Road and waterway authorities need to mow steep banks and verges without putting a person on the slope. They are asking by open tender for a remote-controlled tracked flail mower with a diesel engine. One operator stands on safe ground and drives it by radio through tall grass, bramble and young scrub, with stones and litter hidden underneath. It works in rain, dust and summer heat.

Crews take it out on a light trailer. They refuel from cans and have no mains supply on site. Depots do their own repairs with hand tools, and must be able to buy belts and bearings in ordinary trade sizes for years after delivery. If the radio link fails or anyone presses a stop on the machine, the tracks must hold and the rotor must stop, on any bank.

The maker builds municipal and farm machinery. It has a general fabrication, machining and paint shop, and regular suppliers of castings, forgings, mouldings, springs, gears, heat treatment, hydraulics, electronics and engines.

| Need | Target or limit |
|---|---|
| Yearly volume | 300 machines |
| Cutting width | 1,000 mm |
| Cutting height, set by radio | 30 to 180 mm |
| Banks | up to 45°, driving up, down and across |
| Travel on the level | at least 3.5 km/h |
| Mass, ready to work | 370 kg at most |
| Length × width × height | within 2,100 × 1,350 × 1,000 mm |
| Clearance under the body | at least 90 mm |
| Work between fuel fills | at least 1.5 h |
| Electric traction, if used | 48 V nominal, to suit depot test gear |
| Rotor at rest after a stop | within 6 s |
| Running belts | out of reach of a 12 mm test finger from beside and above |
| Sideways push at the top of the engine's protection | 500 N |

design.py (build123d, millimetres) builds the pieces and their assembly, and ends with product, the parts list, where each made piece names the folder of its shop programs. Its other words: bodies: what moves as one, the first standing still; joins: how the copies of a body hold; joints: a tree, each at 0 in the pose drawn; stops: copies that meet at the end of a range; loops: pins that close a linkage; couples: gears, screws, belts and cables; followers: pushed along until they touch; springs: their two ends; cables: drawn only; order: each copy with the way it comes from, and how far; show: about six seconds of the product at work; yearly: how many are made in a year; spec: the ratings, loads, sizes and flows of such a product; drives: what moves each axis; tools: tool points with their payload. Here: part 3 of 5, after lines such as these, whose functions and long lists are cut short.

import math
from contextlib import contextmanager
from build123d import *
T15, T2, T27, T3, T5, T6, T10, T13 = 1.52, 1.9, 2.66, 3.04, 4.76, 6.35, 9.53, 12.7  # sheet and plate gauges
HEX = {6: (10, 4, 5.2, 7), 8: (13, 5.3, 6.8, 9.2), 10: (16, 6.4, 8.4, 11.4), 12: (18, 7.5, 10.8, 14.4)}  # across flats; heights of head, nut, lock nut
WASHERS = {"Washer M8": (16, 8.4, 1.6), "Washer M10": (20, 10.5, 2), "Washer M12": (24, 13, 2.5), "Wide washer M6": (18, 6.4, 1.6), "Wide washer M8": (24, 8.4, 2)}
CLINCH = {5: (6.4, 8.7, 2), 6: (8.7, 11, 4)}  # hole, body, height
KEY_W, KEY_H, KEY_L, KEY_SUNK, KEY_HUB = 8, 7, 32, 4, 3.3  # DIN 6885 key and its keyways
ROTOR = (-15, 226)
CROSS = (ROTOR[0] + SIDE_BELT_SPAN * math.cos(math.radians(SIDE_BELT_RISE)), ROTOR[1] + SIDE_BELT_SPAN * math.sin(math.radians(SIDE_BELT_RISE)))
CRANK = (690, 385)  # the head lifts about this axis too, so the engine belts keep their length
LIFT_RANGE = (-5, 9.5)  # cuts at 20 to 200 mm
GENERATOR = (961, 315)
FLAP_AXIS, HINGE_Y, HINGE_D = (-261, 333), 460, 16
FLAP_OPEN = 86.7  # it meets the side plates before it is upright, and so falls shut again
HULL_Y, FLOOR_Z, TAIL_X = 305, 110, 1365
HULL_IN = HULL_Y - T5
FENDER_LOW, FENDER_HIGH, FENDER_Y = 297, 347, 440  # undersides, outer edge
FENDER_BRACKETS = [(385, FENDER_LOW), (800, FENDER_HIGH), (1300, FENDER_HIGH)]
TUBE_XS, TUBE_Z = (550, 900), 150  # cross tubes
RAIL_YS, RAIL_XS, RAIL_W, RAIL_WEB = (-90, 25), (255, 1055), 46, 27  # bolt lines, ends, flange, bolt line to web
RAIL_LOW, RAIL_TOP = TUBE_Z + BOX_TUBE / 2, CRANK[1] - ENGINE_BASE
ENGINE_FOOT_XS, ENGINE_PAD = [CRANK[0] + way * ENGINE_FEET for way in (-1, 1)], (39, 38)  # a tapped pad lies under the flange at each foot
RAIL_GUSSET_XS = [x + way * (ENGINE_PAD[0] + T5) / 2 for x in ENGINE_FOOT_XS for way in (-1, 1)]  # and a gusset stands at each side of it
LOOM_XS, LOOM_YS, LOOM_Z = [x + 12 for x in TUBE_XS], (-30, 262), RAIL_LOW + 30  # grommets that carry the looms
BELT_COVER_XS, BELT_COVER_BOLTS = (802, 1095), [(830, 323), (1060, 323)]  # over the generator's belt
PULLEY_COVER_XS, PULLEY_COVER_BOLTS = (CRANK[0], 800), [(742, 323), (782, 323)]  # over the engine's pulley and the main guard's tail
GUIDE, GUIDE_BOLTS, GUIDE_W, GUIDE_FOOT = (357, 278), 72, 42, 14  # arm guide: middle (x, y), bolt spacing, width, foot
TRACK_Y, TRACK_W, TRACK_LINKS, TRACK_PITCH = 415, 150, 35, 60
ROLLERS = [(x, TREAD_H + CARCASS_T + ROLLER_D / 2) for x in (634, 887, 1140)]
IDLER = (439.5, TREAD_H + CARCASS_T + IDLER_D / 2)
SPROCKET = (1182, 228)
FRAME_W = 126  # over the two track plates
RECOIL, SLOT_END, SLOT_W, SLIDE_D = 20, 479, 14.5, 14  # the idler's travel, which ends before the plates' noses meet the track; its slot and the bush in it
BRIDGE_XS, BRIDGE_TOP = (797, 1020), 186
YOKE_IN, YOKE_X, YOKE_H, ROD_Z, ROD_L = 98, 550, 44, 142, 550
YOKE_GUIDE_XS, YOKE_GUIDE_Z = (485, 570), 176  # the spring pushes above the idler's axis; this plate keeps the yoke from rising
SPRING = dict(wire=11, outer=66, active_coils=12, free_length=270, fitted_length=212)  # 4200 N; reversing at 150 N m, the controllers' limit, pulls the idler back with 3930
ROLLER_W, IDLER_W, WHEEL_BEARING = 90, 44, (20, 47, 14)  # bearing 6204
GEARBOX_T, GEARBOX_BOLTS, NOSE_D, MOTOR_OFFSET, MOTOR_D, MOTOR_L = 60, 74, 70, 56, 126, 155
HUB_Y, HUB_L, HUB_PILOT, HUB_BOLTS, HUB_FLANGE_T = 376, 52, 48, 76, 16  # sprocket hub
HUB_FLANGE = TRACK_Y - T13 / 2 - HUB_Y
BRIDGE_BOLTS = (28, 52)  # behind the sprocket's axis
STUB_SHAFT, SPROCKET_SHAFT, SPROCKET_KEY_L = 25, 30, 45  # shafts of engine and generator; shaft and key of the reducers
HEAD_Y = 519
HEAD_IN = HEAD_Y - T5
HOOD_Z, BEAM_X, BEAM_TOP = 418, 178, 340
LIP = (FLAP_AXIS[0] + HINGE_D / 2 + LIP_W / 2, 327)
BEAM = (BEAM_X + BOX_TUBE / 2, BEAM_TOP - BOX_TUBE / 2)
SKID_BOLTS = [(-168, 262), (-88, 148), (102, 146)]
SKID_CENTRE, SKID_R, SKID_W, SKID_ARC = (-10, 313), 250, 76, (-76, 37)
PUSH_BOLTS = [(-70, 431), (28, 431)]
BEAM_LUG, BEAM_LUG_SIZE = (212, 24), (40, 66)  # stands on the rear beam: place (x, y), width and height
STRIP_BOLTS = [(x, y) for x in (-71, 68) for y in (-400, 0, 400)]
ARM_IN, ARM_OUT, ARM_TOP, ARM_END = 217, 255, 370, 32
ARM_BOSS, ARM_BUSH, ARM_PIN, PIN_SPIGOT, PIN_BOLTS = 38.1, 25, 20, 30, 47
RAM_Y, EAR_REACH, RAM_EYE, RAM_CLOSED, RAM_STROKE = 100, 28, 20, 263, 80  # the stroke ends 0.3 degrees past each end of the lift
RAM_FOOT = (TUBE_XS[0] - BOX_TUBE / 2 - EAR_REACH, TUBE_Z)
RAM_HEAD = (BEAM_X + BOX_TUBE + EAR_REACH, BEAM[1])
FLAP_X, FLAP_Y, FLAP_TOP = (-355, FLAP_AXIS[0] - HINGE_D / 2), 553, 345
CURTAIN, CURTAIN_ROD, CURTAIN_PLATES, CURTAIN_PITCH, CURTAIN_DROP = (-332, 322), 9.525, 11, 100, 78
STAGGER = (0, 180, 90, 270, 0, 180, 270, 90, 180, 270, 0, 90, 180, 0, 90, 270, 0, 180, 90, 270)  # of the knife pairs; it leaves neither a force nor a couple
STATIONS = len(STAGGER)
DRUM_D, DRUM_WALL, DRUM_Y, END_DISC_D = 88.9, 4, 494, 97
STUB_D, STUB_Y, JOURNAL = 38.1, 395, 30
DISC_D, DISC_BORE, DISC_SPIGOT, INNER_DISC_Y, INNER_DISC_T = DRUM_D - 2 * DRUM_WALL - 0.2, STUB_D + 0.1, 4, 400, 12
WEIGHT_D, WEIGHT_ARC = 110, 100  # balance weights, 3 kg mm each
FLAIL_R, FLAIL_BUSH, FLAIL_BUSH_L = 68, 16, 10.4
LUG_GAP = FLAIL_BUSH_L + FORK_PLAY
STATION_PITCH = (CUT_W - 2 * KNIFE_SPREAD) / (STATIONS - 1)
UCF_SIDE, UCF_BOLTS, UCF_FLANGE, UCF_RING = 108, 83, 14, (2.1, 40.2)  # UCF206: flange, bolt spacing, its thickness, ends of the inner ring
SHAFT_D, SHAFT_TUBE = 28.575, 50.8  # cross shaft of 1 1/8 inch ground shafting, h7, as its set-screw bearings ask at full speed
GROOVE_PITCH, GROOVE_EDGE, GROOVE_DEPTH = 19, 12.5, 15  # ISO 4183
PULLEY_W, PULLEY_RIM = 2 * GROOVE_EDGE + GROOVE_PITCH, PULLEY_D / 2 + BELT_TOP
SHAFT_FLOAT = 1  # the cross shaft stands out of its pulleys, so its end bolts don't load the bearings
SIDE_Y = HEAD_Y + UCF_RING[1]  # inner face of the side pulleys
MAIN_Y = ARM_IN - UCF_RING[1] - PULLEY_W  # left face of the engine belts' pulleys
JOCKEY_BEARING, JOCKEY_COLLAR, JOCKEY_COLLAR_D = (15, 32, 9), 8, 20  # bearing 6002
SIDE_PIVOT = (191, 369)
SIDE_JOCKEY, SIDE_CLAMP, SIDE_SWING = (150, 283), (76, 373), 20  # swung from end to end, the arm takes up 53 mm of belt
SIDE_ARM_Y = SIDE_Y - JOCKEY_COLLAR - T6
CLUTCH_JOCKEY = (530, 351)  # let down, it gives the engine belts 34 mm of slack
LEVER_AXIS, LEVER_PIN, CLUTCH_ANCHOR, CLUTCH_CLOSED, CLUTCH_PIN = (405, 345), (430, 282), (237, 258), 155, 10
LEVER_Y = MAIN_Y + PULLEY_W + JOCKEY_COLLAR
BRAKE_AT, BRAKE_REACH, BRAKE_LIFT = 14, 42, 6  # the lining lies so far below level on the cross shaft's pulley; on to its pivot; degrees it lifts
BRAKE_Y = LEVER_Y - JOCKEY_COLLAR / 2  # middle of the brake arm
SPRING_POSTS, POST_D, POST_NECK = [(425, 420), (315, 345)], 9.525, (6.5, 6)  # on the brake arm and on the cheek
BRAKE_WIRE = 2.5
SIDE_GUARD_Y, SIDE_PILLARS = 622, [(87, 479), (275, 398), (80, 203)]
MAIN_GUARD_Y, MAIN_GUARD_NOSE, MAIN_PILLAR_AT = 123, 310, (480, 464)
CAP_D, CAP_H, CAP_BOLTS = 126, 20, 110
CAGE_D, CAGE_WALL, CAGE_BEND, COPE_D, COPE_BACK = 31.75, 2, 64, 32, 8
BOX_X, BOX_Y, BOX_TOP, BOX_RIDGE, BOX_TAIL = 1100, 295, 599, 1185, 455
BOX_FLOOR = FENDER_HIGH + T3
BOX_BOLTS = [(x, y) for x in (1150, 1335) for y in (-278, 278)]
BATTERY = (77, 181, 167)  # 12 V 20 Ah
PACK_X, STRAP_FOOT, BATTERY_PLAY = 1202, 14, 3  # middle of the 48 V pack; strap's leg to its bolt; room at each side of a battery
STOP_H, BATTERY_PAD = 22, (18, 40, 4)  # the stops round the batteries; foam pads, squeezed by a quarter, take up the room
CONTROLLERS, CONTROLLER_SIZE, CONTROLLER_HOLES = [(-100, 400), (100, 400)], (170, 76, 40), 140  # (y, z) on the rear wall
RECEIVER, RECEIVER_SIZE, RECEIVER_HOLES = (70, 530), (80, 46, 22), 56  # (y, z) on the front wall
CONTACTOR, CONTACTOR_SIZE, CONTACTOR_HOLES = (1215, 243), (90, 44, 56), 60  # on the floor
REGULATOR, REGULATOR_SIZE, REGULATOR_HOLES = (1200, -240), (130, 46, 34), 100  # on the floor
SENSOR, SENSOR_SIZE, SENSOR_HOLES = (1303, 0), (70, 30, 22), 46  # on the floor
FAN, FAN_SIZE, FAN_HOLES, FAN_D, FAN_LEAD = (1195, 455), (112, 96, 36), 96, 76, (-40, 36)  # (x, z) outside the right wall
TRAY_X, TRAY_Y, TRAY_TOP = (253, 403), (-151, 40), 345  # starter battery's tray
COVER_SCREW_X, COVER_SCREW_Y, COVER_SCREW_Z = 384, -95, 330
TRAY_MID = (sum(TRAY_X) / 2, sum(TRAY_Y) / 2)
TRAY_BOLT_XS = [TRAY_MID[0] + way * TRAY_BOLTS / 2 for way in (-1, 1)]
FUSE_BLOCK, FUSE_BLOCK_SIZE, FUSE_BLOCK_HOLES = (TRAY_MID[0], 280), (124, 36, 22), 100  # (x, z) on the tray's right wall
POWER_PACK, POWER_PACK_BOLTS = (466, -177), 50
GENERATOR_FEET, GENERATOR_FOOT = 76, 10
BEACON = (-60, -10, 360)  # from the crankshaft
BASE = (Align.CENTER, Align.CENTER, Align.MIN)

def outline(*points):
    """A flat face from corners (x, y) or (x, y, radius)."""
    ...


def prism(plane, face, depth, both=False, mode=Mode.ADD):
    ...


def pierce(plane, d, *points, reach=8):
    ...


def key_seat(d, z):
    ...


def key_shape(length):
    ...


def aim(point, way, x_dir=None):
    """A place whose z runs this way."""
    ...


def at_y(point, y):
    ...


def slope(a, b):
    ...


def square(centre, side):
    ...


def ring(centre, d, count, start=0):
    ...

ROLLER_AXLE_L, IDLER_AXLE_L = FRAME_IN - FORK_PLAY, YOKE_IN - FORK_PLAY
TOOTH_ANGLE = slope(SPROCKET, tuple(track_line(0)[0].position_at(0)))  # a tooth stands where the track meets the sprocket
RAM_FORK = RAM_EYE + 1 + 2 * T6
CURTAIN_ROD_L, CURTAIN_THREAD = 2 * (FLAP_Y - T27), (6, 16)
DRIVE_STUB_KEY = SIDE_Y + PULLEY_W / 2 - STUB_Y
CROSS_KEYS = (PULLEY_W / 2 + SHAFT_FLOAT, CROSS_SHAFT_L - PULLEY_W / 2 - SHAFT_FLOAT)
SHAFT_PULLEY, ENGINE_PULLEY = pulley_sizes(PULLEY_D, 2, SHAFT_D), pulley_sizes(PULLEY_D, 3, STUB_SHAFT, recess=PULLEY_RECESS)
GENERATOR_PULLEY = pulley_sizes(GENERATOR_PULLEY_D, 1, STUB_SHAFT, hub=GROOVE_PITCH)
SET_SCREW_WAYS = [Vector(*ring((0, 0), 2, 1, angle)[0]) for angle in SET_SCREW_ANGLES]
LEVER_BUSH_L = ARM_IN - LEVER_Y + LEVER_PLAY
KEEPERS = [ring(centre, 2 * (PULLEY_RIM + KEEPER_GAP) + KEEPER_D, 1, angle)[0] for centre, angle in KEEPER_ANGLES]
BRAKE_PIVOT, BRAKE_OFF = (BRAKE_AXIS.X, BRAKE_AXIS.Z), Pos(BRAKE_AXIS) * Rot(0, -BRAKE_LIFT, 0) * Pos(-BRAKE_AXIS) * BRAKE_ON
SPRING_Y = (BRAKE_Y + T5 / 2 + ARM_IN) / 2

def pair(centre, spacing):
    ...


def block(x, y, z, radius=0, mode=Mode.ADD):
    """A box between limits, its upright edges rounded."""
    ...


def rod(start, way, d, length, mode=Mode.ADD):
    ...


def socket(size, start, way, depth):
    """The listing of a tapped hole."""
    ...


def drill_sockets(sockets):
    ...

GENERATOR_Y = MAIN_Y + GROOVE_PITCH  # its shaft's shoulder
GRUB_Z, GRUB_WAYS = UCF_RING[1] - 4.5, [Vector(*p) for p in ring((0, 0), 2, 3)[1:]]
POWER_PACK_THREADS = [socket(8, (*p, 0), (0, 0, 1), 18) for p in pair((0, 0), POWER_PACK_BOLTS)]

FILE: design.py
def make_power_pack():
    with BuildPart() as pack:
        block((-40, 40), (-35, 35), (0, 22), 6)
        rod((0, 0, 22), (0, 0, 1), 70, 150)  # motor
        block((-50, 50), (-35, 35), (172, 217), 4)  # pump and valve block
        rod((28, 0, 110), (1, 0, 0), 34, 27)  # motor relay
        rod((30, 35, 195), (0, 1, 0), 30, 34)  # lowering valve
        block((-54, 54), (-35, 35), (217, 472), 28)  # tank
        fillet(pack.edges().group_by(Axis.Z)[-1], 14)
        rod((10, 0, 472), (0, 0, 1), 26, 12)  # filler
        rod((-50, -10, 424), (-1, 0, 0), 12, 9)  # level plug
        drill_sockets(POWER_PACK_THREADS)
    return pack.part


def make_clutch_rod_case():
    with BuildPart() as case:
        with BuildSketch(Plane.YZ.offset(14)):
            with Locations((0, 19)):
                SlotCenterToCenter(38, 44, rotation=90)
        extrude(amount=30)
        fillet(case.edges().group_by(Axis.X)[0] + case.edges().group_by(Axis.X)[-1], 2.5)
        rod((44, 0, 38), (1, 0, 0), 34, 58)  # motor
        rod((44, 0, 0), (1, 0, 0), 33, 93)
        rod((0, -10, 0), (0, 1, 0), 20, 20)
        block((0, 15), (-10, 10), (-10, 10))
        pierce(Plane.XZ, CLUTCH_PIN + 0.2, (0, 0), reach=11)
        rod((42, 0, 0), (1, 0, 0), 20.3, CLUTCH_CLOSED, Mode.SUBTRACT)
    return case.part


def make_clutch_rod_ram():
    with BuildPart() as ram:
        rod((44, 0, 0), (1, 0, 0), 19.6, CLUTCH_CLOSED - 34)
        chamfer(ram.edges().group_by(Axis.X)[-1], 2)
        pierce(Plane.XZ, CLUTCH_PIN + 0.2, (CLUTCH_CLOSED, 0), reach=11)
    return ram.part


def make_shoulder_screw():
    with BuildPart() as screw:
        rod((0, 0, -13), (0, 0, 1), 8, 13)
        Cylinder(CLUTCH_PIN / 2, 20.2, align=BASE)
        rod((0, 0, 20.2), (0, 0, 1), 16, 7)
        hex_socket(27.2, 5, 4.2)
    return screw.part


def hinge_half(way):
    rod((0, 0, 0), (0, 0, way), HINGE_D, 40)


def make_hinge_pin_half():
    with BuildPart() as half:
        hinge_half(-1)
        fillet(half.edges().sort_by(Axis.Z)[0], 5.7)
        Cylinder(4.5, 29, align=BASE)
    return half.part


def make_hinge_eye_half():
    with BuildPart() as half:
        hinge_half(1)
        fillet(half.edges().sort_by(Axis.Z)[-1], 5.7)
        Cylinder(4.6, 30, align=BASE, mode=Mode.SUBTRACT)
    return half.part


BATTERY_POSTS = [(BATTERY[0] / 2 - 12, way * (BATTERY[1] / 2 - 14), BATTERY[2] - 2) for way in (-1, 1)]


def make_battery():
    with BuildPart() as battery:
        Box(*BATTERY, align=BASE)
        fillet(battery.edges(), 3)
        for x, y, z in BATTERY_POSTS:
            block((x - 13, x + 13), (y - 15, y + 15), (z - 12, z + 3), mode=Mode.SUBTRACT)
            rod((x, y, z - 12), (0, 0, 1), 12, 12)
    return battery.part


def make_battery_pad():
    with BuildPart() as pad:
        Box(*BATTERY_PAD, align=BASE)
    return pad.part


def module_threads(spacing):
    return [socket(5, (*p, 0), (0, 0, 1), 12) for p in pair((0, 0), spacing)]


def module(size, spacing, fins=0, posts=0):
    """A cased electric unit that is screwed on from behind."""
    with BuildPart() as case:
        Box(*size, align=BASE)
        fillet(case.edges().filter_by(Axis.Z), 4)
        if fins:
            with Locations((0, 0, size[2])):
                with GridLocations(0, size[1] / (fins + 1), 1, fins):
                    Box(size[0] - 30, size[1] / (fins + 1) / 2, 16, mode=Mode.SUBTRACT)
        for k in range(posts):
            rod(((k - (posts - 1) / 2) * size[0] / posts, 0, size[2]), (0, 0, 1), 10, 10)
        drill_sockets(module_threads(spacing))
    return case.part


def make_motor_controller():
    return module(CONTROLLER_SIZE, CONTROLLER_HOLES, fins=7)


def make_regulator():
    return module(REGULATOR_SIZE, REGULATOR_HOLES, fins=5)


def make_contactor():
    return module(CONTACTOR_SIZE, CONTACTOR_HOLES, posts=4)


def make_battery_sensor():
    return module(SENSOR_SIZE, SENSOR_HOLES, posts=2)


def make_box_fan():
    with BuildPart() as fan:
        add(module(FAN_SIZE, FAN_HOLES))
        depth = FAN_SIZE[2] - 6
        Cylinder(FAN_D / 2, depth, align=BASE, mode=Mode.SUBTRACT)
        with Locations((0, 0, depth)):
            with GridLocations(0, 10, 1, 8):
                Box(FAN_D + 4, 6, 6, align=BASE, mode=Mode.SUBTRACT)  # louvres over the filter mat
        rod((0, 0, 6), (0, 0, 1), 30, depth - 6)  # motor
    return fan.part


def make_fuse_block():
    return module(FUSE_BLOCK_SIZE, FUSE_BLOCK_HOLES)


def make_receiver():
    return module(RECEIVER_SIZE, RECEIVER_HOLES)


def make_aerial():
    with BuildPart() as aerial:
        rod((0, 0, -12), (0, 0, 1), 6, 12)
        Cylinder(6, 4, align=BASE)
        Cylinder(3, 20, align=BASE)
        fillet(aerial.edges().group_by(Axis.Z)[-1], 2)
    return aerial.part


def make_beacon():
    with BuildPart() as beacon:
        revolve(Plane.XZ * outline((0, -12), (4, -12), (4, 0), (30, 0), (30, 22), (35, 26), (34, 72, 12), (0, 76)), Axis.Z)
    return beacon.part


def panel_switch(collar):
    """The fixed part of a 22 mm switch; the panel's face is z = 0."""
    with BuildPart() as body:
        Cylinder(15, collar, align=BASE)
        fillet(body.edges().group_by(Axis.Z)[-1], 1.2)
        rod((0, 0, 0), (0, 0, -1), 22, 16)
        rod((0, 0, collar), (0, 0, -1), 18.3, 8, Mode.SUBTRACT)
    return body.part


def make_stop_body():
    return panel_switch(11)


def make_key_switch_body():
    return panel_switch(9)


def make_switch_nut():
    with BuildPart() as nut:
        with BuildSketch():
            Circle(14.5)
            with PolarLocations(14.5, 12):
                Circle(1.4, mode=Mode.SUBTRACT)
            Circle(11, mode=Mode.SUBTRACT)
        extrude(amount=6)
    return nut.part


def make_switch_contacts():
    with BuildPart() as contacts:
        block((-14.5, 14.5), (-14.5, 14.5), (-22, -11), 2)
        block((-10, 10), (-19, 19), (-47, -22))
        rod((0, 0, -16), (0, 0, 1), 21.98, 5, Mode.SUBTRACT)
    return contacts.part


def make_stop_head():
    with BuildPart() as head:
        rod((0, 0, 20), (0, 0, 1), 40, 19)
        fillet(head.edges().group_by(Axis.Z)[-1], 9.5)
        rod((0, 0, 8), (0, 0, 1), 18, 13)
    return head.part


def make_key_lock():
    with BuildPart() as lock:
        rod((0, 0, 1), (0, 0, 1), 18, 8)
        block((-1, 1), (-5, 5), (6, 9), mode=Mode.SUBTRACT)  # keyhole
    return lock.part


def make_grommet():
    with BuildPart() as grommet:
        revolve(Plane.XZ * outline((16, -3, 1), (20, -3), (21.5, 0), (20, 0), (20, T2), (24, T2), (24, T2 + 2.2, 1), (16, T2 + 2.2, 1)), Axis.Z)
    return grommet.part


def make_tube_plug():
    with BuildPart() as plug:
        Cylinder(CAGE_D / 2, 5, align=BASE)
        fillet(plug.edges().group_by(Axis.Z)[-1], 3.5)
        rod((0, 0, 0), (0, 0, -1), CAGE_D - 2 * CAGE_WALL + 0.04, 14)
    return plug.part


# ================================================================ standard parts
def hexagon(size, height):
    flats = HEX[size][0]
    prism(Plane.XY, outline(*ring((0, 0), flats / math.cos(math.pi / 6), 6)), height)
    revolve(Plane.XZ * outline((0, 0), (0.6 * flats, 0), (0.6 * flats, height - 0.08 * flats), (flats / 2, height), (0, height)), Axis.Z, mode=Mode.INTERSECT)


def hex_socket(top, flats, depth):
    prism(Plane.XY.offset(top), outline(*ring((0, 0), flats / math.cos(math.pi / 6), 6)), -depth, mode=Mode.SUBTRACT)


def shank(size, length):
    revolve(Plane.XZ * outline((0, 0), (size / 2, 0), (size / 2, 0.6 - length), (size / 2 - 0.6, -length), (0, -length)), Axis.Z)


def make_bolt(size, length):
    with BuildPart() as bolt:
        hexagon(size, HEX[size][1])
        shank(size, length)
    return bolt.part


def make_nut(size, locking=True):
    with BuildPart() as nut:
        flats, _, height, tall = HEX[size]
        hexagon(size, height)
        if locking:
            with Locations((0, 0, height)):
                Cone(0.47 * flats, 0.4 * flats, tall - height, align=BASE)
        Cylinder(size / 2, tall, align=BASE, mode=Mode.SUBTRACT)
    return nut.part


def make_button_screw(length):
    with BuildPart() as screw:
        revolve(Plane.XZ * outline((0, 0), (4.75, 0), (4.75, 1, 1), (2.2, 2.75, 2), (0, 2.75)), Axis.Z)
        shank(5, length)
        hex_socket(2.75, 3, 2)
    return screw.part


def make_board_screw():
    with BuildPart() as screw:
        Cylinder(2.8, 2.4, align=BASE)
        fillet(screw.edges().group_by(Axis.Z)[-1], 1.2)
        shank(3, 6)
        with Locations((0, 0, 2.4)):
            Box(3, 0.7, 2.6, mode=Mode.SUBTRACT)
            Box(0.7, 3, 2.6, mode=Mode.SUBTRACT)
    return screw.part


def make_grub_screw():
    with BuildPart() as screw:
        shank(6, 6)
        hex_socket(0, 3, 2.3)
    return screw.part


def make_ring(outside, bore, height):
    with BuildPart() as washer:
        with BuildSketch():
            Circle(outside / 2)
            Circle(bore / 2, mode=Mode.SUBTRACT)
        extrude(amount=height)
    return washer.part


def make_clinch_nut(size):
    with BuildPart() as nut:
        hole, body, height = CLINCH[size]
        Cylinder(body / 2, height, align=BASE)
        rod((0, 0, 0), (0, 0, -1), hole, 0.9)
        Cylinder(size / 2, 4 * height, mode=Mode.SUBTRACT)
    return nut.part


def make_threaded_rod(size, length):
    with BuildPart() as stud:
        shank(size, length)
    return stud.part


def make_key(length):
    with BuildPart() as key:
        prism(Plane.XY, Face(key_shape(length)), KEY_H)
    return key.part


# ================================================================ layout: where each copy goes, what it moves with, and in what order
FORE, AFT, LEFT, RIGHT, DOWN, UP = Vector(-1, 0, 0), Vector(1, 0, 0), Vector(0, -1, 0), Vector(0, 1, 0), Vector(0, 0, -1), Vector(0, 0, 1)
SIDES = {"left": -1, "right": 1}
HERE = [Location()]
PLACES, BODIES, JOINS, STEPS = {}, {"frame": []}, [], [[]]
JOINTS, COUPLES, STOPS, LOOPS, SPRINGS, FOLLOWERS, DRIVES = [], [], [], [], [], [], []


def place(name, places, body="frame"):
    """Sets copies of a piece on a body, and gives their names."""
    known = PLACES.setdefault(name, [])
    copies = [f"{name}-{len(known) + k + 1}" for k in range(len(places))]
    known += places
    BODIES.setdefault(body, []).extend(copies)
    return copies


def step(copies, *moves):
    """One step of assembly; the moves lead from the copies' place outward, or say how a band is laid on."""
    words = {}
    if moves and isinstance(moves[0], str):
        words = {"in_place": moves[0]}
    elif len(moves) > 1:
        words = {"path": [list(move) for move in moves]}
    elif moves:
        words = {"from": list(moves[0].normalized()), "travel": moves[0].length}
    STEPS[-1].append({"put": copies, **words})
    return copies


def fit(name, places, body, *moves):
    return step(place(name, places, body), *moves)


@contextmanager
def aside(name, *moves):
    """What is fitted inside this block is built on the bench, and then put in as one."""
    STEPS.append([])
    yield
    steps = STEPS.pop()
    STEPS[-1].append({"group": name, "steps": steps})
    step(["@" + name], *moves)


def join(how, copies, *others):
    JOINS.extend([copy, other, how] for copy in copies for hosts in others for other in hosts)
    return copies


def across(point, y, way=RIGHT, angle=0):
    """A turned piece's place on an axis that runs across the machine."""
    return aim(at_y(point, y), way, (math.cos(math.radians(angle)), 0, math.sin(math.radians(angle))))


def bolts(size, length, seats, out, body="frame", grip=0, washer=None, away=(), nut_away=(), backing=None):
    """Hexagon bolts 8.8 whose heads bear at the seats; with a grip they take lock nuts, and in a tapped hole threadlocker. Where it is tight, further moves lead away."""
    under_head = WASHERS[f"{washer} M{size}"][2] if washer else 0
    if washer:
        fit(f"{washer} M{size}", [aim(p, out) for p in seats], body, out * (length + 1 if away else 4), *away)
    copies = fit(f"Bolt M{size}x{length}", [aim(p + out * under_head, out) for p in seats], body, out * (length + 1), *away)
    if backing:  # a washer under the nut: its name and thickness
        fit(backing[0], [aim(p - out * grip, -out) for p in seats], body, -out * (length - under_head - grip + 1), *nut_away)
        grip += backing[1]
    if grip:
        fit(f"Lock nut M{size}", [aim(p - out * grip, -out) for p in seats], body, -out * (length - under_head - grip + 1), *nut_away)
    return copies


def screws(length, seats, out, body="frame", away=()):
    return fit(f"Screw M5x{length}", [aim(p, out) for p in seats], body, out * (length + 1), *away)


def clinch(size, seats, out, sheet, body="frame"):
    return join("press", fit(f"Clinch nut M{size}", [aim(p, out) for p in seats], body, out * 5), sheet)


def hinge(name, on, point, axis=RIGHT, **words):
    JOINTS.append({"name": name, "type": "hinge", "on": on, "moves": name, "at": list(point), "axis": list(axis), **words})


def slide(name, on, point, axis, travel, **words):
    JOINTS.append({"name": name, "type": "slide", "on": on, "moves": name, "at": list(point), "axis": list(axis), "range": list(travel), **words})


def belt_couple(follower, wheel, driver, driving_wheel, belt):
    COUPLES.append({"follows": follower, "drive": driver, "between": wheel + driving_wheel, "belt": belt[0]})


def drive(joint, by, rated, peak, speed, **words):
    DRIVES.append({"joint": joint, "by": by, "rated": rated, "peak": peak, "speed": speed, **words})


def ways(at):
    """The x and z of a place."""
    return Plane(at).x_dir, Plane(at).z_dir


def key_in(shaft, d, z, body, name="Key"):
    """Lays a key in the keyway of a shaft that stands at this place."""
    return fit(name, [shaft * key_seat(d, z)], body, ways(shaft)[0] * 12)


def end_bolt(at, body):
    out = ways(at)[1]
    fit("End washer", [at], body, out * 10)
    bolts(10, 25, [at.position + out * T5], out, body)


def ball_bearing(kind, at, wheel, shaft, body, on, way):
    rings = step(place(f"{kind} bearing outer ring", [at], body) + place(f"{kind} bearing inner ring", [at], on), way * 60)
    join("press", rings[:1], wheel)
    return join("press", rings[1:], shaft)


def on_bearings(name, point, y, width, length, body, on):
    """A track wheel with its two bearings, axle and spacers."""
    wheel = fit(name, [across(point, y - width / 2)], body)
    shaft = fit(f"{name} axle", [across(point, y - length / 2)], on, RIGHT * length)
    for way in (LEFT, RIGHT):
        ball_bearing("Wheel", across(point, y + way.Y * width / 2, -way), wheel, shaft, body, on, way)
        fit(f"{name} spacer", [across(point, y + way.Y * width / 2, way)], on, way * 30)
    hinge(body, on, at_y(point, y))
    return wheel


def flange_unit(point, y, out, ring_name, shaft_d, body):
    """A UCF206 on a plate whose face is at y: four bolts from behind, and two grub screws on the shaft."""
    at = across(point, y, out, -90 * (1 + out.Y))
    housing = step(place("Flange bearing housing", [at], "head") + place(ring_name, [at], body), out * 110)[:1]
    for way in (FORE, AFT):
        seats = [at_y(p, y) - out * T5 for p in square(point, UCF_BOLTS) if (p[0] - point[0]) * way.X > 0]
        bolts(10, 35, seats, -out, "head", T5 + UCF_FLANGE, away=[way * 115, DOWN * 400] if point == ROTOR else [])
    for way in GRUB_WAYS:
        grub = at * aim(way * (shaft_d / 2 + 6) + UP * GRUB_Z, way)
        fit("Grub screw", [grub], body, ways(grub)[1] * 60)
    return at, housing


def jockey(point, y, out, body, on):
    face, stud = y + out.Y * JOCKEY_COLLAR, place("Jockey stud", [across(point, y, out)], on)
    roller = fit("Jockey roller", [across(point, face, out)], body)
    for end, way in ((face, -out), (face + out.Y * PULLEY_W, out)):
        ball_bearing("Jockey", across(point, end, -way), roller, stud, body, on, way)
    step(stud, -out * 60)
    bolts(6, 12, [at_y(point, face + out.Y * PULLEY_W)], out, on, washer="Wide washer")
    hinge(body, on, at_y(point, face + out.Y * PULLEY_W / 2))
    return roller, stud


def module_in(name, at, spacing, away=(), screws_away=()):
    out = ways(at)[1]
    fit(name, [at], "frame", out * 30, *away)
    screws(10, [(at * Pos(*p, -T2)).position for p in pair((0, 0), spacing)], -out, away=screws_away)
    return at


def pack_stops(places, host, lift):
    """Welds battery stops to a floor, and sticks a pad on each."""
    stops = join("weld", fit("Pack stop", places, "frame", UP * lift), host)
    for pad, stop in zip(fit("Battery pad", [at * aim((0, 0, STOP_H - BATTERY_PAD[0] / 2), FORE, UP) for at in places], "frame", UP * lift), stops):
        join("glue", [pad], [stop])


def ram_ears(point, angle, tube, body, way):
    ears = fit("Ram ear", [Pos(at_y(point, RAM_Y + side * (RAM_FORK - T6) / 2)) * Rot(0, 0, angle) for side in (-1, 1)], body, way * 20)
    return join("weld", ears, tube)


def ram_pin(point, body, out):
    fit("Ram pin", [across(point, RAM_Y + out.Y * (RAM_FORK / 2 + 4), -out)], body, out * 35)
    bolts(8, 16, [at_y(point, RAM_Y - out.Y * (RAM_FORK / 2 + 0.5))], -out, body, washer="Wide washer")


# ---------------------------------------------------------------- the hull is welded
floor = fit("Hull floor", HERE, "frame")
walls = {side: join("weld", fit("Hull wall", [Pos(0, s * (HULL_Y - T5 / 2), 0)], "frame", RIGHT * s * 20), floor) for side, s in SIDES.items()}
cross_tubes = join("weld", fit("Cross tube", [Pos(x, 0, TUBE_Z) for x in TUBE_XS], "frame", LEFT * 700), *walls.values())
ram_ears(RAM_FOOT, 180, cross_tubes[:1], "frame", UP * 15)
for y in RAIL_YS:
    with aside(f"engine rail {RAIL_YS.index(y) + 1}", UP * 300):
        rail = fit("Engine rail", [Pos(0, y, 0)], "frame")
        pads = join("weld", fit("Engine pad", [Pos(x, y, RAIL_TOP - T3 - T13) for x in ENGINE_FOOT_XS], "frame", LEFT * 50), rail)
        gussets = join("weld", fit("Rail gusset", [Pos(x, y, 0) for x in RAIL_GUSSET_XS], "frame", LEFT * 50), rail)
        for k, gusset in enumerate(gussets):
            join("weld", [gusset], [pads[k // 2]])
    join("weld", rail, cross_tubes)

loom_eyes = [[aim((x, y, LOOM_Z), AFT, RIGHT) for y in LOOM_YS] for x in LOOM_XS]
loom_brackets = [copy for eyes, tube in zip(loom_eyes, cross_tubes) for copy in join("weld", fit("Loom bracket", eyes, "frame", UP * 80), [tube])]
bridges = {}
for side, s in SIDES.items():
    out = RIGHT * s
    join("weld", fit("Pivot cheek", [Pos(at_y(CRANK, s * (HULL_IN - T10 / 2)))], "frame", UP * 220), walls[side])
    join("weld", fit("Motor plate", [Pos(at_y(SPROCKET, s * (HULL_Y + T6 / 2)))], "frame", out * 30), walls[side])
    with aside(f"{side} track frame", out * 30):
        bridges[side] = fit("Track bridge", [Pos(0, s * TRACK_Y, 0)], "frame")
        inner, outer = (join("weld", fit("Track plate", [Pos(0, s * TRACK_Y + way.Y * (FRAME_W - T5) / 2, 0)], "frame", way * 20), bridges[side]) for way in (-out, out))
        join("weld", fit("Yoke guide", [Pos(0, s * TRACK_Y, YOKE_GUIDE_Z)], "frame", UP * 20), inner, outer)
    join("weld", inner, cross_tubes)
    brackets = join("weld", fit("Fender bracket", [Pos(x, s * HULL_Y, z) * Rot(0, 0, 90 - 90 * s) for x, z in FENDER_BRACKETS], "frame", UP * 60), walls[side])
    with aside(f"{side} fender", UP * 200):
        fender = fit(f"{side.title()} fender", HERE, "frame")
        clinch(6, [Vector(x, y, FENDER_HIGH) for x, y in BOX_BOLTS + BELT_COVER_BOLTS + PULLEY_COVER_BOLTS if y * s > 0], DOWN, fender)
    join("weld", fender, walls[side], brackets)
for at, bracket in zip(sum(loom_eyes, []), loom_brackets):
    join("snap", fit("Grommet", [at], "frame", AFT * 10), [bracket])

# ---------------------------------------------------------------- track units
sprockets, tracks = {}, {}
for side, s in SIDES.items():
    out, y, turning, sliding = RIGHT * s, s * TRACK_Y, f"{side} sprocket", f"{side} tensioner"
    shaft = across(SPROCKET, s * HUB_Y, out, TOOTH_ANGLE)
    motor = step(place("Gear motor", [across(SPROCKET, s * HULL_IN, out)]) + place("Gear motor shaft", [shaft], turning), -out * 165, UP * 250)
    bolts(10, 30, [at_y(p, s * (HULL_Y + T6)) for p in square(SPROCKET, GEARBOX_BOLTS)], out)
    key_in(shaft, SPROCKET_SHAFT, HUB_L / 2, turning, "Sprocket key")
    fit("Sprocket hub", [shaft], turning, out * 120)
    sprockets[side] = fit("Sprocket", [shaft * Pos(0, 0, HUB_FLANGE)], turning, out * 45, AFT * 250)
    bolts(8, 30, [(shaft * Pos(*p, HUB_FLANGE + T13)).position for p in ring((0, 0), HUB_BOLTS, 4, 45)], out, turning)
    end_bolt(shaft * Pos(0, 0, HUB_L), turning)
    hinge(turning, "frame", at_y(SPROCKET, y))
    drive(turning, motor, 142, 171, 750, brake=True)  # 4.8 N m through 32 to 1 at 93%, and 4000 rpm at light load; a 45 degree bank of grass asks 119; the controllers hold reverse to 150

    on_rod = lambda x, way=AFT: [aim((x, y, ROD_Z), way)]
    seat_x = BRIDGE_XS[0] - SPRING["fitted_length"]
    with aside(sliding, FORE * 700):
        wheels = {f"{side} idler": on_bearings("Idler", IDLER, y, IDLER_W, IDLER_AXLE_L, f"{side} idler", sliding)}
        with aside(f"{side} yoke", AFT * 120):
            yoke = fit("Yoke plate", [aim((YOKE_X, y, ROD_Z), FORE, RIGHT)], sliding)
            for way in (LEFT, RIGHT):
                join("weld", fit("Yoke cheek", [Pos(at_y(IDLER, y) + way * (YOKE_IN + T5) / 2)], sliding, way * 10), yoke)
            with aside(f"{side} rod", AFT * 30):
                fit("Tension rod", on_rod(YOKE_X - 26, FORE), sliding)
                fit("Lock nut M12", on_rod(seat_x - 6, FORE), sliding, FORE * 60)
                fit("Nut M12", on_rod(YOKE_X), sliding, FORE * 40)
            fit("Nut M12", on_rod(YOKE_X - T13, FORE), sliding, FORE * 20)
            fit("Spring seat", on_rod(seat_x - 6), sliding, AFT * ROD_L)
            recoil_nut = fit("Lock nut M12", on_rod(BRIDGE_XS[0] - RECOIL, FORE), sliding, AFT * ROD_L)  # inside the spring
            spring = fit("Track spring", on_rod(seat_x), sliding, AFT * ROD_L)
        for way in (-out, out):
            face = y + way.Y * (FRAME_W / 2 + 3.5)
            fit("Slide bush", [across(IDLER, face, -way)], sliding, way * 20)
            bolts(10, 35, [at_y(IDLER, face)], way, sliding)
    stop_nut = fit("Lock nut M12", on_rod(BRIDGE_XS[1]), sliding, AFT * 56, DOWN * 150)  # backed off, it tightens the track; the nut at the seat sets the preload
    slide(sliding, "frame", at_y(IDLER, y), AFT, (0, RECOIL))
    STOPS += [{"joint": sliding, "at": 0, "between": stop_nut + bridges[side]}, {"joint": sliding, "at": RECOIL, "between": recoil_nut + bridges[side]}]
    SPRINGS.append({"copy": spring[0], "from": [sliding, [seat_x, y, ROD_Z]], "to": ["frame", [BRIDGE_XS[0], y, ROD_Z]]})

    for k, point in enumerate(ROLLERS, 1):
        with aside(f"{side} roller {k}", DOWN * 90):
            wheels[f"{side} roller {k}"] = on_bearings("Roller", point, y, ROLLER_W, ROLLER_AXLE_L, f"{side} roller {k}", "frame")
    for way in (-out, out):
        bolts(12, 25, [at_y(p, y + way.Y * FRAME_W / 2) for p in ROLLERS], way, washer="Washer")
    tracks[side] = fit("Track", [Pos(0, y, 0)], "frame", "wound")  # an endless band, levered on with the idler drawn back
    for name, wheel in wheels.items():
        belt_couple(name, wheel, turning, sprockets[side], tracks[side])

fit("Motor bridge", [Pos(at_y(SPROCKET, 0))], "frame", UP * 200)
for s in SIDES.values():
    bolts(8, 16, [Vector(SPROCKET[0] + x, s * (HULL_IN - GEARBOX_T - T3), SPROCKET[1]) for x in BRIDGE_BOLTS], LEFT * s, away=[AFT * 70, UP * 250])
fit("Arm guide", [Pos(GUIDE[0], s * GUIDE[1], FENDER_LOW + T3) for s in SIDES.values()], "frame", UP * 60)
bolts(10, 30, [Vector(x, s * y, FENDER_LOW + T3 + GUIDE_FOOT) for x, y in pair(GUIDE, GUIDE_BOLTS) for s in SIDES.values()], UP, grip=GUIDE_FOOT + T3)

# ---------------------------------------------------------------- lift
ram_at = Pos(at_y(RAM_FOOT, RAM_Y)) * Rot(0, 0, 180) * Rot(0, slope(RAM_FOOT, RAM_HEAD) - 180, 0)
ram = step(place("Ram barrel", [ram_at], "ram barrel") + place("Ram rod", [ram_at * Pos(math.dist(RAM_FOOT, RAM_HEAD) - RAM_CLOSED, 0, 0)], "ram rod"), UP * 400)
ram_pin(RAM_FOOT, "frame", RIGHT)
hinge("ram barrel", "frame", at_y(RAM_FOOT, RAM_Y))
slide("ram rod", "ram barrel", at_y(RAM_HEAD, RAM_Y), ways(ram_at)[0], (-26, 51))
LOOPS.append({"between": ["ram rod", "head"], "at": list(at_y(RAM_HEAD, RAM_Y)), "axis": list(RIGHT)})
drive("lift", ram, 1200, 1690, 3, brake=True)  # 32 mm piston on a 300 mm arm, at 50 bar and at the relief valve's 70; the brake is the check valve
pack_at = Pos(*POWER_PACK, FLOOR_Z + T27)
fit("Power pack", [pack_at], "frame", UP * 400)
bolts(8, 16, [Vector(*p, FLOOR_Z) for p in pair(POWER_PACK, POWER_PACK_BOLTS)], DOWN)

# ---------------------------------------------------------------- engine and generator
engine_at, crank_at, generator_at = Pos(at_y(CRANK, 0)), across(CRANK, MAIN_Y), across(GENERATOR, GENERATOR_Y)
pulleys = {}
with aside("generator", UP * 400):
    step(place("Generator", [Pos(at_y(GENERATOR, 0))]) + place("Generator shaft", [generator_at], "generator"))
    key_in(generator_at, STUB_SHAFT, GENERATOR_PULLEY["width"] / 2, "generator")
    pulleys["generator"] = fit("Generator pulley", [across(GENERATOR, GENERATOR_Y + GENERATOR_PULLEY["width"], LEFT)], "generator", RIGHT * 50)
    end_bolt(generator_at * Pos(0, 0, GENERATOR_PULLEY["width"]), "generator")
for (x, _), nut_away in zip(pair(GENERATOR, 2 * GENERATOR_FEET), ([LEFT * 45, FORE * 100, UP * 300], [AFT * 30, UP * 300])):
    bolts(8, 25, [Vector(x, y, RAIL_TOP + GENERATOR_FOOT) for y in RAIL_YS], UP, grip=GENERATOR_FOOT + T3, nut_away=nut_away)
hinge("generator", "frame", at_y(GENERATOR, GENERATOR_Y))
with aside("engine", UP * 500):
    engine = [copy for part in ("block", "head", "blower", "cowl", "recoil", "air cleaner", "silencer", "tank") for copy in place(f"Engine {part}", [engine_at])]
    engine += place("Engine tank cap", [engine_at * Pos(-280, 72, 330)]) + place("Engine fuel gauge", [engine_at * Pos(-259, -2, 330)])
    crankshaft = place("Engine shaft", [crank_at], "crank")
    step(engine + crankshaft)
    key_in(crank_at, STUB_SHAFT, ENGINE_PULLEY["seat"] / 2, "crank")
    pulleys["engine"] = fit("Engine pulley", [crank_at], "crank", RIGHT * 70)
    end_bolt(crank_at * Pos(0, 0, ENGINE_PULLEY["seat"]), "crank")
    fit("Beacon", [engine_at * Pos(*BEACON)], "frame", UP * 20)
for x, away in zip(ENGINE_FOOT_XS, ([FORE * 400], [AFT * 35, UP * 500])):
    bolts(10, 40, [Vector(x, y, RAIL_TOP + 20) for y in RAIL_YS], UP, washer="Washer", away=away)
hinge("crank", "frame", at_y(CRANK, MAIN_Y))
drive("crank", engine[:1] + crankshaft, 23, 26, 19800)  # 3300 rpm

# ---------------------------------------------------------------- starter battery
tray_floor = RAIL_TOP + T2
with aside("battery tray", FORE * 300):
    tray = fit("Battery tray", HERE, "frame")
    pack_stops([Pos(TRAY_MID[0] + x * (BATTERY[0] / 2 + BATTERY_PLAY), sum(RAIL_YS) / 2, tray_floor) * Rot(0, 0, 90 - 90 * x) for x in (-1, 1)], tray, 120)
    join("glue", fit("Battery pad", [aim((TRAY_MID[0], y + way.Y * T2, COVER_SCREW_Z), way, UP) for y, way in zip(TRAY_Y, (RIGHT, LEFT))], "frame", UP * 60), tray)
    clinch(5, [Vector(TRAY_X[0] + T2, COVER_SCREW_Y, COVER_SCREW_Z)], AFT, tray)
    clinch(5, [Vector(COVER_SCREW_X, TRAY_Y[0] + T2, COVER_SCREW_Z)], RIGHT, tray)
    fuse_block = module_in("Fuse block", across(FUSE_BLOCK, TRAY_Y[1]), FUSE_BLOCK_HOLES)
bolts(8, 20, [Vector(x, RAIL_YS[1], tray_floor) for x in TRAY_BOLT_XS], UP, grip=T2 + T3, away=[UP * 120, FORE * 300])
starter_at, starter_top = Pos(*TRAY_MID, tray_floor), tray_floor + BATTERY[2]
on_studs = lambda z, way=UP: [aim((x, RAIL_YS[0], z), way) for x in TRAY_BOLT_XS]
with aside("battery studs", UP * 122, FORE * 300):
    fit("Battery stud", on_studs(RAIL_TOP + 184), "frame")
    fit("Nut M8", on_studs(tray_floor), "frame", DOWN * 25)
fit("Lock nut M8", on_studs(RAIL_TOP - T3, DOWN), "frame", DOWN * 22, FORE * 200)
fit("Battery", [starter_at], "frame", UP * 110, RIGHT * 200, FORE * 300)
fit("Starter strap", [Pos(TRAY_MID[0], RAIL_YS[0], starter_top)], "frame", UP * 30, FORE * 300)
fit("Lock nut M8", on_studs(starter_top + T5), "frame", UP * 20)
with aside("battery cover", UP * 113, FORE * 300):
    join("weld", fit("Battery cover", HERE, "frame"), fit("Cover end", [Pos(0, TRAY_Y[0], 0)], "frame", LEFT * 20))
screws(10, [Vector(TRAY_X[0] - T2, COVER_SCREW_Y, COVER_SCREW_Z)], FORE)
screws(10, [Vector(COVER_SCREW_X, TRAY_Y[0] - T2, COVER_SCREW_Z)], LEFT)

# ---------------------------------------------------------------- head
with aside("head", FORE * 800):
    hood = fit("Hood", HERE, "head")
    front_beam = join("weld", fit("Front beam", [Pos(at_y(LIP, 0))], "head", FORE * 30), hood)
    rear_beam = join("weld", fit("Rear beam", [Pos(at_y(BEAM, 0))], "head", AFT * 30), hood)
    head_plates = {side: join("weld", fit(f"{side.title()} plate", [Pos(0, s * (HEAD_Y - T5 / 2), 0)], "head", RIGHT * s * 20), hood, front_beam, rear_beam) for side, s in SIDES.items()}
    ram_ears(RAM_HEAD, 0, rear_beam, "head", AFT)
    for side, s in SIDES.items():
        join("weld", fit("Winch eye", [Pos(0, s * (HEAD_Y + T13 / 2), 0)], "head", RIGHT * s * 20), head_plates[side])
    join("weld", fit("Beam lug", [Pos(*BEAM_LUG, BEAM_TOP)], "head", UP * 20), rear_beam)
    anchor = join("weld", fit("Clutch anchor", [Pos(0, LEVER_Y + T10 / 2, 0)], "head", DOWN * 140), rear_beam)
    bosses, inner_cheeks = {}, {}
    for side, s in SIDES.items():
        with aside(f"{side} arm", AFT * 60, UP * 300):
            strap = fit("Arm strap", [Pos(0, s * (ARM_IN + ARM_OUT) / 2, 0)], "head")
            inner_cheeks[side] = fit("Bearing cheek" if side == "right" else "Arm cheek", [Pos(0, s * (ARM_IN + T5 / 2), 0)], "head", LEFT * s * 20)
            cheeks = join("weld", inner_cheeks[side] + fit("Arm cheek", [Pos(0, s * (ARM_OUT - T5 / 2), 0)], "head", RIGHT * s * 20), strap)
            bosses[side] = join("weld", fit("Pivot boss", [across(CRANK, s * ARM_IN, RIGHT * s)], "head", RIGHT * s * 50), cheeks)
        join("weld", cheeks, rear_beam)
    join("weld", fit("Spring post", [across(SPRING_POSTS[1], ARM_IN + T5, LEFT)], "head", LEFT * 30), inner_cheeks["right"])
    join("weld", fit("Shaft tube", [across(CROSS, ARM_IN + T5)], "head", UP * 120), inner_cheeks["right"], head_plates["right"])
    with aside("flap", FORE * 40):
        flap = fit("Flap", HERE, "flap")
        flap_stops = join("weld", fit("Flap stop", [Pos(FLAP_AXIS[0], s * (HINGE_Y - 90), LIP[1] - 7) for s in SIDES.values()], "flap", AFT * 20), flap)
        for s in SIDES.values():  # the two pins point at each other, so the flap can't slide off
            at = [across(FLAP_AXIS, s * HINGE_Y, LEFT * s)]
            halves = step(place("Hinge pin half", at, "head") + place("Hinge eye half", at, "flap"), AFT * 20)
            join("weld", halves[:1], front_beam)
            join("weld", halves[1:], flap)
    hinge("flap", "head", at_y(FLAP_AXIS, 0), range=[0, FLAP_OPEN], holds_by="hand")
    STOPS += [{"joint": "flap", "at": 0, "between": flap_stops[:1] + front_beam}, {"joint": "flap", "at": FLAP_OPEN, "between": flap + head_plates["left"]}]
    for side, s in SIDES.items():
        join("press", fit("Pivot bush", [across(CRANK, s * (ARM_OUT + 3), LEFT * s)], "head", RIGHT * s * 50), bosses[side])

    with aside("curtain", DOWN * 40):
        fit("Curtain rod", [across(CURTAIN, -CURTAIN_ROD_L / 2)], "flap")
        curtain = []
        for k in range(CURTAIN_PLATES):
            point = at_y(CURTAIN, (k - (CURTAIN_PLATES - 1) / 2) * CURTAIN_PITCH)
            curtain += place("Curtain plate", [Pos(point)], f"curtain {k + 1}")
            hinge(f"curtain {k + 1}", "flap", point, slack=True)
        step(curtain, RIGHT * CURTAIN_ROD_L)
    for s in SIDES.values():
        bolts(6, 16, [at_y(CURTAIN, s * FLAP_Y)], RIGHT * s, "flap")
    fit("Top strip", HERE, "head", UP * 30)
    bolts(6, 16, [Vector(x, y, HOOD_Z + T15) for x, y in STRIP_BOLTS], UP, "head", T15 + T27)
    with aside("push bar", UP * 60):
        comb = fit("Comb", HERE, "head")
        for s in SIDES.values():
            join("weld", fit("Push arm", [Pos(0, s * (HEAD_IN - T6 / 2), 0)], "head", RIGHT * s * 20), comb)
    for s in SIDES.values():
        bolts(8, 25, [at_y(p, s * HEAD_Y) for p in PUSH_BOLTS], RIGHT * s, "head", T5 + T6)

    with aside("rotor", DOWN * 300):
        drum = fit("Rotor tube", [across(ROTOR, 0)], "rotor")
        for side, s in SIDES.items():
            out = RIGHT * s
            with aside(f"{side} stub", out * 110):
                stub = fit("Drive stub" if side == "right" else "Idle stub", [across(ROTOR, s * STUB_Y, out)], "rotor")
                discs = fit("End disc", [across(ROTOR, s * (DRUM_Y - DISC_SPIGOT), out)], "rotor", out * 130) + fit("Inner disc", [across(ROTOR, s * INNER_DISC_Y, out)], "rotor", -out * 20)
                join("weld", stub, discs)
            join("weld", discs, drum)
        stations = [across(ROTOR, (k - (STATIONS - 1) / 2) * STATION_PITCH, RIGHT, angle) for k, angle in enumerate(STAGGER)]
        rows = [[at for k, at in enumerate(stations) if STAGGER[k] == angle] for angle in sorted(set(STAGGER))]
        for row in rows:
            join("weld", fit("Lug", [at * Pos(0, 0, z * (LUG_GAP + T6) / 2) for at in row for z in (-1, 1)], "rotor", Plane(row[0]).y_dir * 40), drum)
        # With its journals ground, the rotor is balanced in two planes to grade G 6.3 of ISO 21940. At each end two weights, which
        # cancel as they are drawn, are turned to the angles that the balancing machine shows, and welded there.
        for angle in (0, 180):
            weights = [across(ROTOR, s * (STATIONS - 2) / 2 * STATION_PITCH, RIGHT, angle) for s in SIDES.values()]
            join("weld", fit("Balance weight", weights, "rotor", ways(weights[0] * Rot(0, 0, WEIGHT_ARC / 2))[0] * 40), drum)
        for row in rows:
            radial, pins = Plane(row[0]).y_dir, [at * Pos(0, FLAIL_R, 0) for at in row]
            for pin in pins:
                with aside(f"flail {len(PLACES.get('Knife bush', [])) + 1}", radial * 40):
                    fit("Knife bush", [pin * Pos(0, 0, -FLAIL_BUSH_L / 2)], "rotor")
                    for at in (pin * Pos(0, 0, 0.15), pin * Rot(0, 180, 0) * Pos(0, 0, 0.15)):  # back to back, they make a Y
                        name = f"knife {len(PLACES.get('Knife', [])) + 1}"
                        fit("Knife", [at], name, ways(at)[1] * 10)
                        hinge(name, "rotor", at.position, slack=True)
            for out in (LEFT, RIGHT):
                bolts(10, 40, [pin.position + out * (LUG_GAP / 2 + T6) for pin in pins if pin.position.Y * out.Y < 0], out, "rotor", LUG_GAP + 2 * T6)
    hinge("rotor", "head", at_y(ROTOR, 0))
    at, housing = flange_unit(ROTOR, -HEAD_Y, LEFT, "Rotor bearing ring", JOURNAL - 0.01, "rotor")
    join("press", fit("Bearing cap", [at * Pos(0, 0, 27.5)], "head", LEFT * 30), housing)
    flange_unit(ROTOR, HEAD_Y, RIGHT, "Rotor bearing ring", JOURNAL - 0.01, "rotor")
    cross_shaft = across(CROSS, MAIN_Y - SHAFT_FLOAT)
    fit("Cross shaft", [cross_shaft], "cross shaft", RIGHT * 420)
    flange_unit(CROSS, HEAD_Y, RIGHT, "Shaft bearing ring", SHAFT_D, "cross shaft")
    flange_unit(CROSS, ARM_IN, LEFT, "Shaft bearing ring", SHAFT_D, "cross shaft")
    hinge("cross shaft", "head", at_y(CROSS, SIDE_Y / 2))
    fit("Guard back", [Pos(0, HEAD_Y + T2 / 2, 0)], "head", RIGHT * 100)
    fit("Side pillar", [across(p, HEAD_Y + T2) for p in SIDE_PILLARS], "head", RIGHT * 20)
    fit("Arm pillar", [across(p, HEAD_Y + T2) for p in (SIDE_PIVOT, SIDE_CLAMP)], "head", RIGHT * 20)
    for p in [SIDE_PIVOT, SIDE_CLAMP] + SIDE_PILLARS:
        bolts(8, 20 if p in SIDE_PILLARS else 16, [at_y(p, HEAD_IN)], LEFT, "head", away=[DOWN * 400] if p[0] < BEAM_X and p[1] < HOOD_Z else [])
    for side, s in SIDES.items():
        with aside(f"{side} skid", DOWN * 200):
            web = fit("Skid web", [Pos(0, s * (HEAD_IN - T5 / 2), 0)], "head")
            join("weld", fit("Skid", [Pos(at_y(SKID_CENTRE, s * (HEAD_IN - T5 / 2))) * Rot(0, -SKID_ARC[1], 0)], "head", DOWN * 60), web)
        bolts(10, 30, [at_y(p, s * (HEAD_IN - T5)) for p in SKID_BOLTS], LEFT * s, "head", 2 * T5, away=[LEFT * s * 45, DOWN * 300], backing=("Washer M10", WASHERS["Washer M10"][2]))

    for z in CROSS_KEYS:
        key_in(cross_shaft, SHAFT_D, z, "cross shaft")
    key_in(across(ROTOR, STUB_Y), SHAFT_D, DRIVE_STUB_KEY, "rotor")
    for name, point, y, out, body in (("rotor", ROTOR, SIDE_Y, RIGHT, "rotor"), ("side", CROSS, SIDE_Y, RIGHT, "cross shaft"), ("main", CROSS, MAIN_Y + PULLEY_W, LEFT, "cross shaft")):
        at = across(point, y, out)
        pulleys[name] = fit("Shaft pulley", [at], body, out * 50)
        for way, seat in zip(SET_SCREW_WAYS, (SHAFT_D / 2 - KEY_SUNK + KEY_H, SHAFT_D / 2)):
            grub = at * aim(way * (seat + 6) + UP * GROOVE_EDGE, way)
            fit("Grub screw", [grub], body, ways(grub)[1] * 60)
        end_bolt(at * Pos(0, 0, PULLEY_W + SHAFT_FLOAT * (point == CROSS)), body)
    with aside("side jockey", RIGHT * 100):
        side_jockey, _ = jockey(SIDE_JOCKEY, SIDE_ARM_Y + T6, RIGHT, "side jockey", "head")
        fit("Side arm", [Pos(0, SIDE_ARM_Y + T6 / 2, 0)], "head", LEFT * 20)
        bolts(8, 20, [at_y(SIDE_JOCKEY, SIDE_ARM_Y)], LEFT, "head")
    bolts(8, 20, [at_y(p, SIDE_ARM_Y + T6) for p in (SIDE_PIVOT, SIDE_CLAMP)], RIGHT, "head", washer="Wide washer")  # these clamp the arm as it is set; it has no joint
    side_belts = fit("Side belt", [Pos(0, SIDE_Y + GROOVE_EDGE + k * GROOVE_PITCH, 0) for k in range(2)], "head", "wound")  # endless belts, laid on with the arm swung back
    fit("Side guard", [Pos(0, SIDE_GUARD_Y, 0)], "head", RIGHT * 110)
    bolts(8, 16, [at_y(p, SIDE_GUARD_Y) for p in SIDE_PILLARS], RIGHT, "head")
    belt_couple("rotor", pulleys["rotor"], "cross shaft", pulleys["side"], side_belts)
    belt_couple("side jockey", side_jockey, "cross shaft", pulleys["side"], side_belts)

    fit("Main pillar", [across(MAIN_PILLAR_AT, ARM_IN, LEFT)], "head", LEFT * 20)
    fit("Brake pillar", [across(BRAKE_PIVOT, ARM_IN, LEFT)], "head", LEFT * 20)
    bolts(8, 16, [at_y(p, ARM_IN + T5) for p in (MAIN_PILLAR_AT, BRAKE_PIVOT)], RIGHT, "head")

    # The rotor's brake: one second after the clutch rod starts back, a spring presses the lining on the cross shaft's pulley with 370 N.
    with aside("brake", LEFT * 100):
        brake_arm = fit("Brake arm", [Pos(0, BRAKE_Y, 0)], "brake")
        brake_boss = join("weld", fit("Brake boss", [across(BRAKE_PIVOT, BRAKE_Y + T5 / 2, LEFT)], "brake", LEFT * 20), brake_arm)
        shoe = join("weld", fit("Brake shoe", [BRAKE_OFF], "brake", LEFT * 20), brake_arm, brake_boss)
        join("weld", fit("Spring post", [across(SPRING_POSTS[0], BRAKE_Y - T5 / 2)], "brake", RIGHT * 20), brake_arm)
        lining = join("glue", fit("Brake lining", [BRAKE_OFF], "brake", FORE * 20), shoe)
    pull = (at_y(SPRING_POSTS[0], 0) - at_y(SPRING_POSTS[1], 0)).normalized()
    hooks = [at_y(p, SPRING_Y) + pull * way * (POST_NECK[0] + BRAKE_WIRE) / 2 for p, way in zip(SPRING_POSTS, (1, -1))]
    SPRINGS.append({"copy": fit("Brake spring", [aim(hooks[1], pull, pull.cross(RIGHT))], "brake", LEFT * 100)[0], "from": ["head", list(hooks[1])], "to": ["brake", list(hooks[0])]})
    hinge("brake", "head", at_y(BRAKE_PIVOT, BRAKE_Y), range=[0, BRAKE_LIFT])
    STOPS.append({"joint": "brake", "at": BRAKE_LIFT, "between": lining + pulleys["main"]})

    # The clutch: an electric rod swings a roller up against the engine belts' slack run. The board stops it at 620 N, by its current,
    # so new and worn belts get the same tension; 10 mm of its stroke are left for their stretch. On its way up the roller's stud lifts the brake.
    with aside("clutch lever", DOWN * 20, LEFT * 100):
        clutch_jockey, clutch_stud = jockey(CLUTCH_JOCKEY, LEVER_Y, LEFT, "clutch jockey", "clutch lever")
        with aside("lever and boss", RIGHT * 20):
            join("weld", fit("Clutch lever", [Pos(0, LEVER_Y + T10 / 2, 0)], "clutch lever"), fit("Lever boss", [across(LEVER_AXIS, LEVER_Y)], "clutch lever", RIGHT * 20))
        bolts(8, 20, [at_y(CLUTCH_JOCKEY, LEVER_Y + T10)], RIGHT, "clutch lever")
        fit("Lever bush", [across(LEVER_AXIS, ARM_IN, LEFT)], "head", RIGHT * 40)
    fit("End washer", [across(LEVER_AXIS, ARM_IN - LEVER_BUSH_L, LEFT)], "head", LEFT * 10)
    bolts(10, 55, [at_y(LEVER_AXIS, ARM_IN - LEVER_BUSH_L - T5)], LEFT, "head", LEVER_BUSH_L + 2 * T5, nut_away=[DOWN * 80])
    hinge("clutch lever", "head", at_y(LEVER_AXIS, LEVER_Y))
    clutch_y, clutch_out = LEVER_Y - 10.1, math.dist(CLUTCH_ANCHOR, LEVER_PIN) - CLUTCH_CLOSED
    clutch_at = Pos(at_y(CLUTCH_ANCHOR, clutch_y)) * Rot(0, -slope(CLUTCH_ANCHOR, LEVER_PIN), 0)
    clutch_rod = step(place("Clutch rod", [clutch_at], "clutch case") + place("Clutch ram", [clutch_at * Pos(clutch_out, 0, 0)], "clutch"), LEFT * 15, DOWN * 150)
    step(place("Shoulder screw", [across(CLUTCH_ANCHOR, LEVER_Y, LEFT)], "head") + place("Shoulder screw", [across(LEVER_PIN, LEVER_Y, LEFT)], "clutch lever"), LEFT * 36)
    hinge("clutch case", "head", at_y(CLUTCH_ANCHOR, clutch_y))
    slide("clutch", "clutch case", at_y(LEVER_PIN, clutch_y), ways(clutch_at)[0], (-39, 0))
    LOOPS.append({"between": ["clutch", "clutch lever"], "at": list(at_y(LEVER_PIN, clutch_y)), "axis": list(RIGHT)})
    drive("clutch", clutch_rod, 750, 750, 16, brake=True)  # the brake is its self-locking screw
    FOLLOWERS.append({"joint": "brake", "between": brake_arm + clutch_stud, "toward": 1})

for s in SIDES.values():
    pin = across(CRANK, s * (HULL_Y + 8), LEFT * s, 90)
    fit("Pivot pin", [pin], "frame", RIGHT * s * 100)
    bolts(8, 25, [(pin * Pos(*p)).position for p in ring((0, 0), PIN_BOLTS, 3)], RIGHT * s)
ram_pin(RAM_HEAD, "head", LEFT)
JOINTS.append({"name": "lift", "type": "hinge", "on": "frame", "moves": "head", "at": list(at_y(CRANK, 0)), "axis": list(RIGHT), "range": list(LIFT_RANGE)})

grooves = [Pos(0, MAIN_Y + GROOVE_EDGE + k * GROOVE_PITCH, 0) for k in range(3)]
engine_belts = fit("Engine belt", grooves[:2], "head", "wound")  # endless belts, passed between the engine's pulley and the arm with the clutch out
belt_couple("generator", pulleys["generator"], "crank", pulleys["engine"], fit("Generator belt", grooves[2:], "frame", "wound"))
belt_couple("cross shaft", pulleys["main"], "crank", pulleys["engine"], engine_belts)  # only while the clutch is in; let out, the belts slip
belt_couple("clutch jockey", clutch_jockey, "crank", pulleys["engine"], engine_belts)
for point, moves in zip(KEEPERS, ([UP * 70, RIGHT * 300], [AFT * 70, RIGHT * 300], [DOWN * 60, AFT * 130, RIGHT * 75, UP * 300, RIGHT * 300], [FORE * 60, UP * 300])):
    fit("Belt keeper", [across(point, ARM_IN, LEFT)], "head", LEFT, *moves)
bolts(8, 16, [at_y(p, ARM_IN + T5) for p in KEEPERS[:3]], RIGHT, "head", away=[AFT * 140, UP * 100, RIGHT * 400])
bolts(8, 16, [at_y(KEEPERS[3], ARM_IN + T5)], RIGHT, "head", away=[RIGHT * 60, AFT * 90, UP * 300])
with aside("main guard", LEFT * 7, UP * 400):
    guard = fit("Main guard", [Pos(0, MAIN_GUARD_Y, 0)], "head")
    cap_bolts = ring(CROSS, CAP_BOLTS, 4, 45)
    clinch(5, [at_y(p, MAIN_GUARD_Y + T2) for p in cap_bolts], RIGHT, guard, "head")
bolts(8, 16, [at_y(p, MAIN_GUARD_Y) for p in (MAIN_PILLAR_AT, BRAKE_PIVOT)], LEFT, "head", away=[LEFT * 100, FORE * 400])
fit("Shaft cap", [across(CROSS, MAIN_GUARD_Y, LEFT)], "head", LEFT * 30)
screws(25, [at_y(p, MAIN_GUARD_Y - CAP_H) for p in cap_bolts], LEFT, "head", [LEFT * 14, UP * 400])
fit("Belt cover", HERE, "frame", UP * 100, RIGHT * 250)
bolts(6, 12, [Vector(*p, BOX_FLOOR + T27) for p in BELT_COVER_BOLTS], UP)
fit("Pulley cover", HERE, "frame", UP * 98, FORE * 50, UP * 150, RIGHT * 350)
bolts(6, 12, [Vector(*p, BOX_FLOOR + T2) for p in PULLEY_COVER_BOLTS], UP)

# ---------------------------------------------------------------- rear box
box_floor_z, front_wall, rear_wall = BOX_FLOOR + T2, BOX_X + T2, TAIL_X - T2


def panel_switch_in(name, part, at, body, away=()):
    out = ways(at)[1]
    switch = step(place(f"{name} body", [at]) + place(f"{name} {part}", [at], body), out * 20)
    fit(f"{name} nut", [at * Pos(0, 0, -T2 - 6)], "frame", -out * 16, *away)
    join("press", fit(f"{name} contacts", [at], "frame", -out * 10, *away), switch[:1])  # the block clips on
    return at
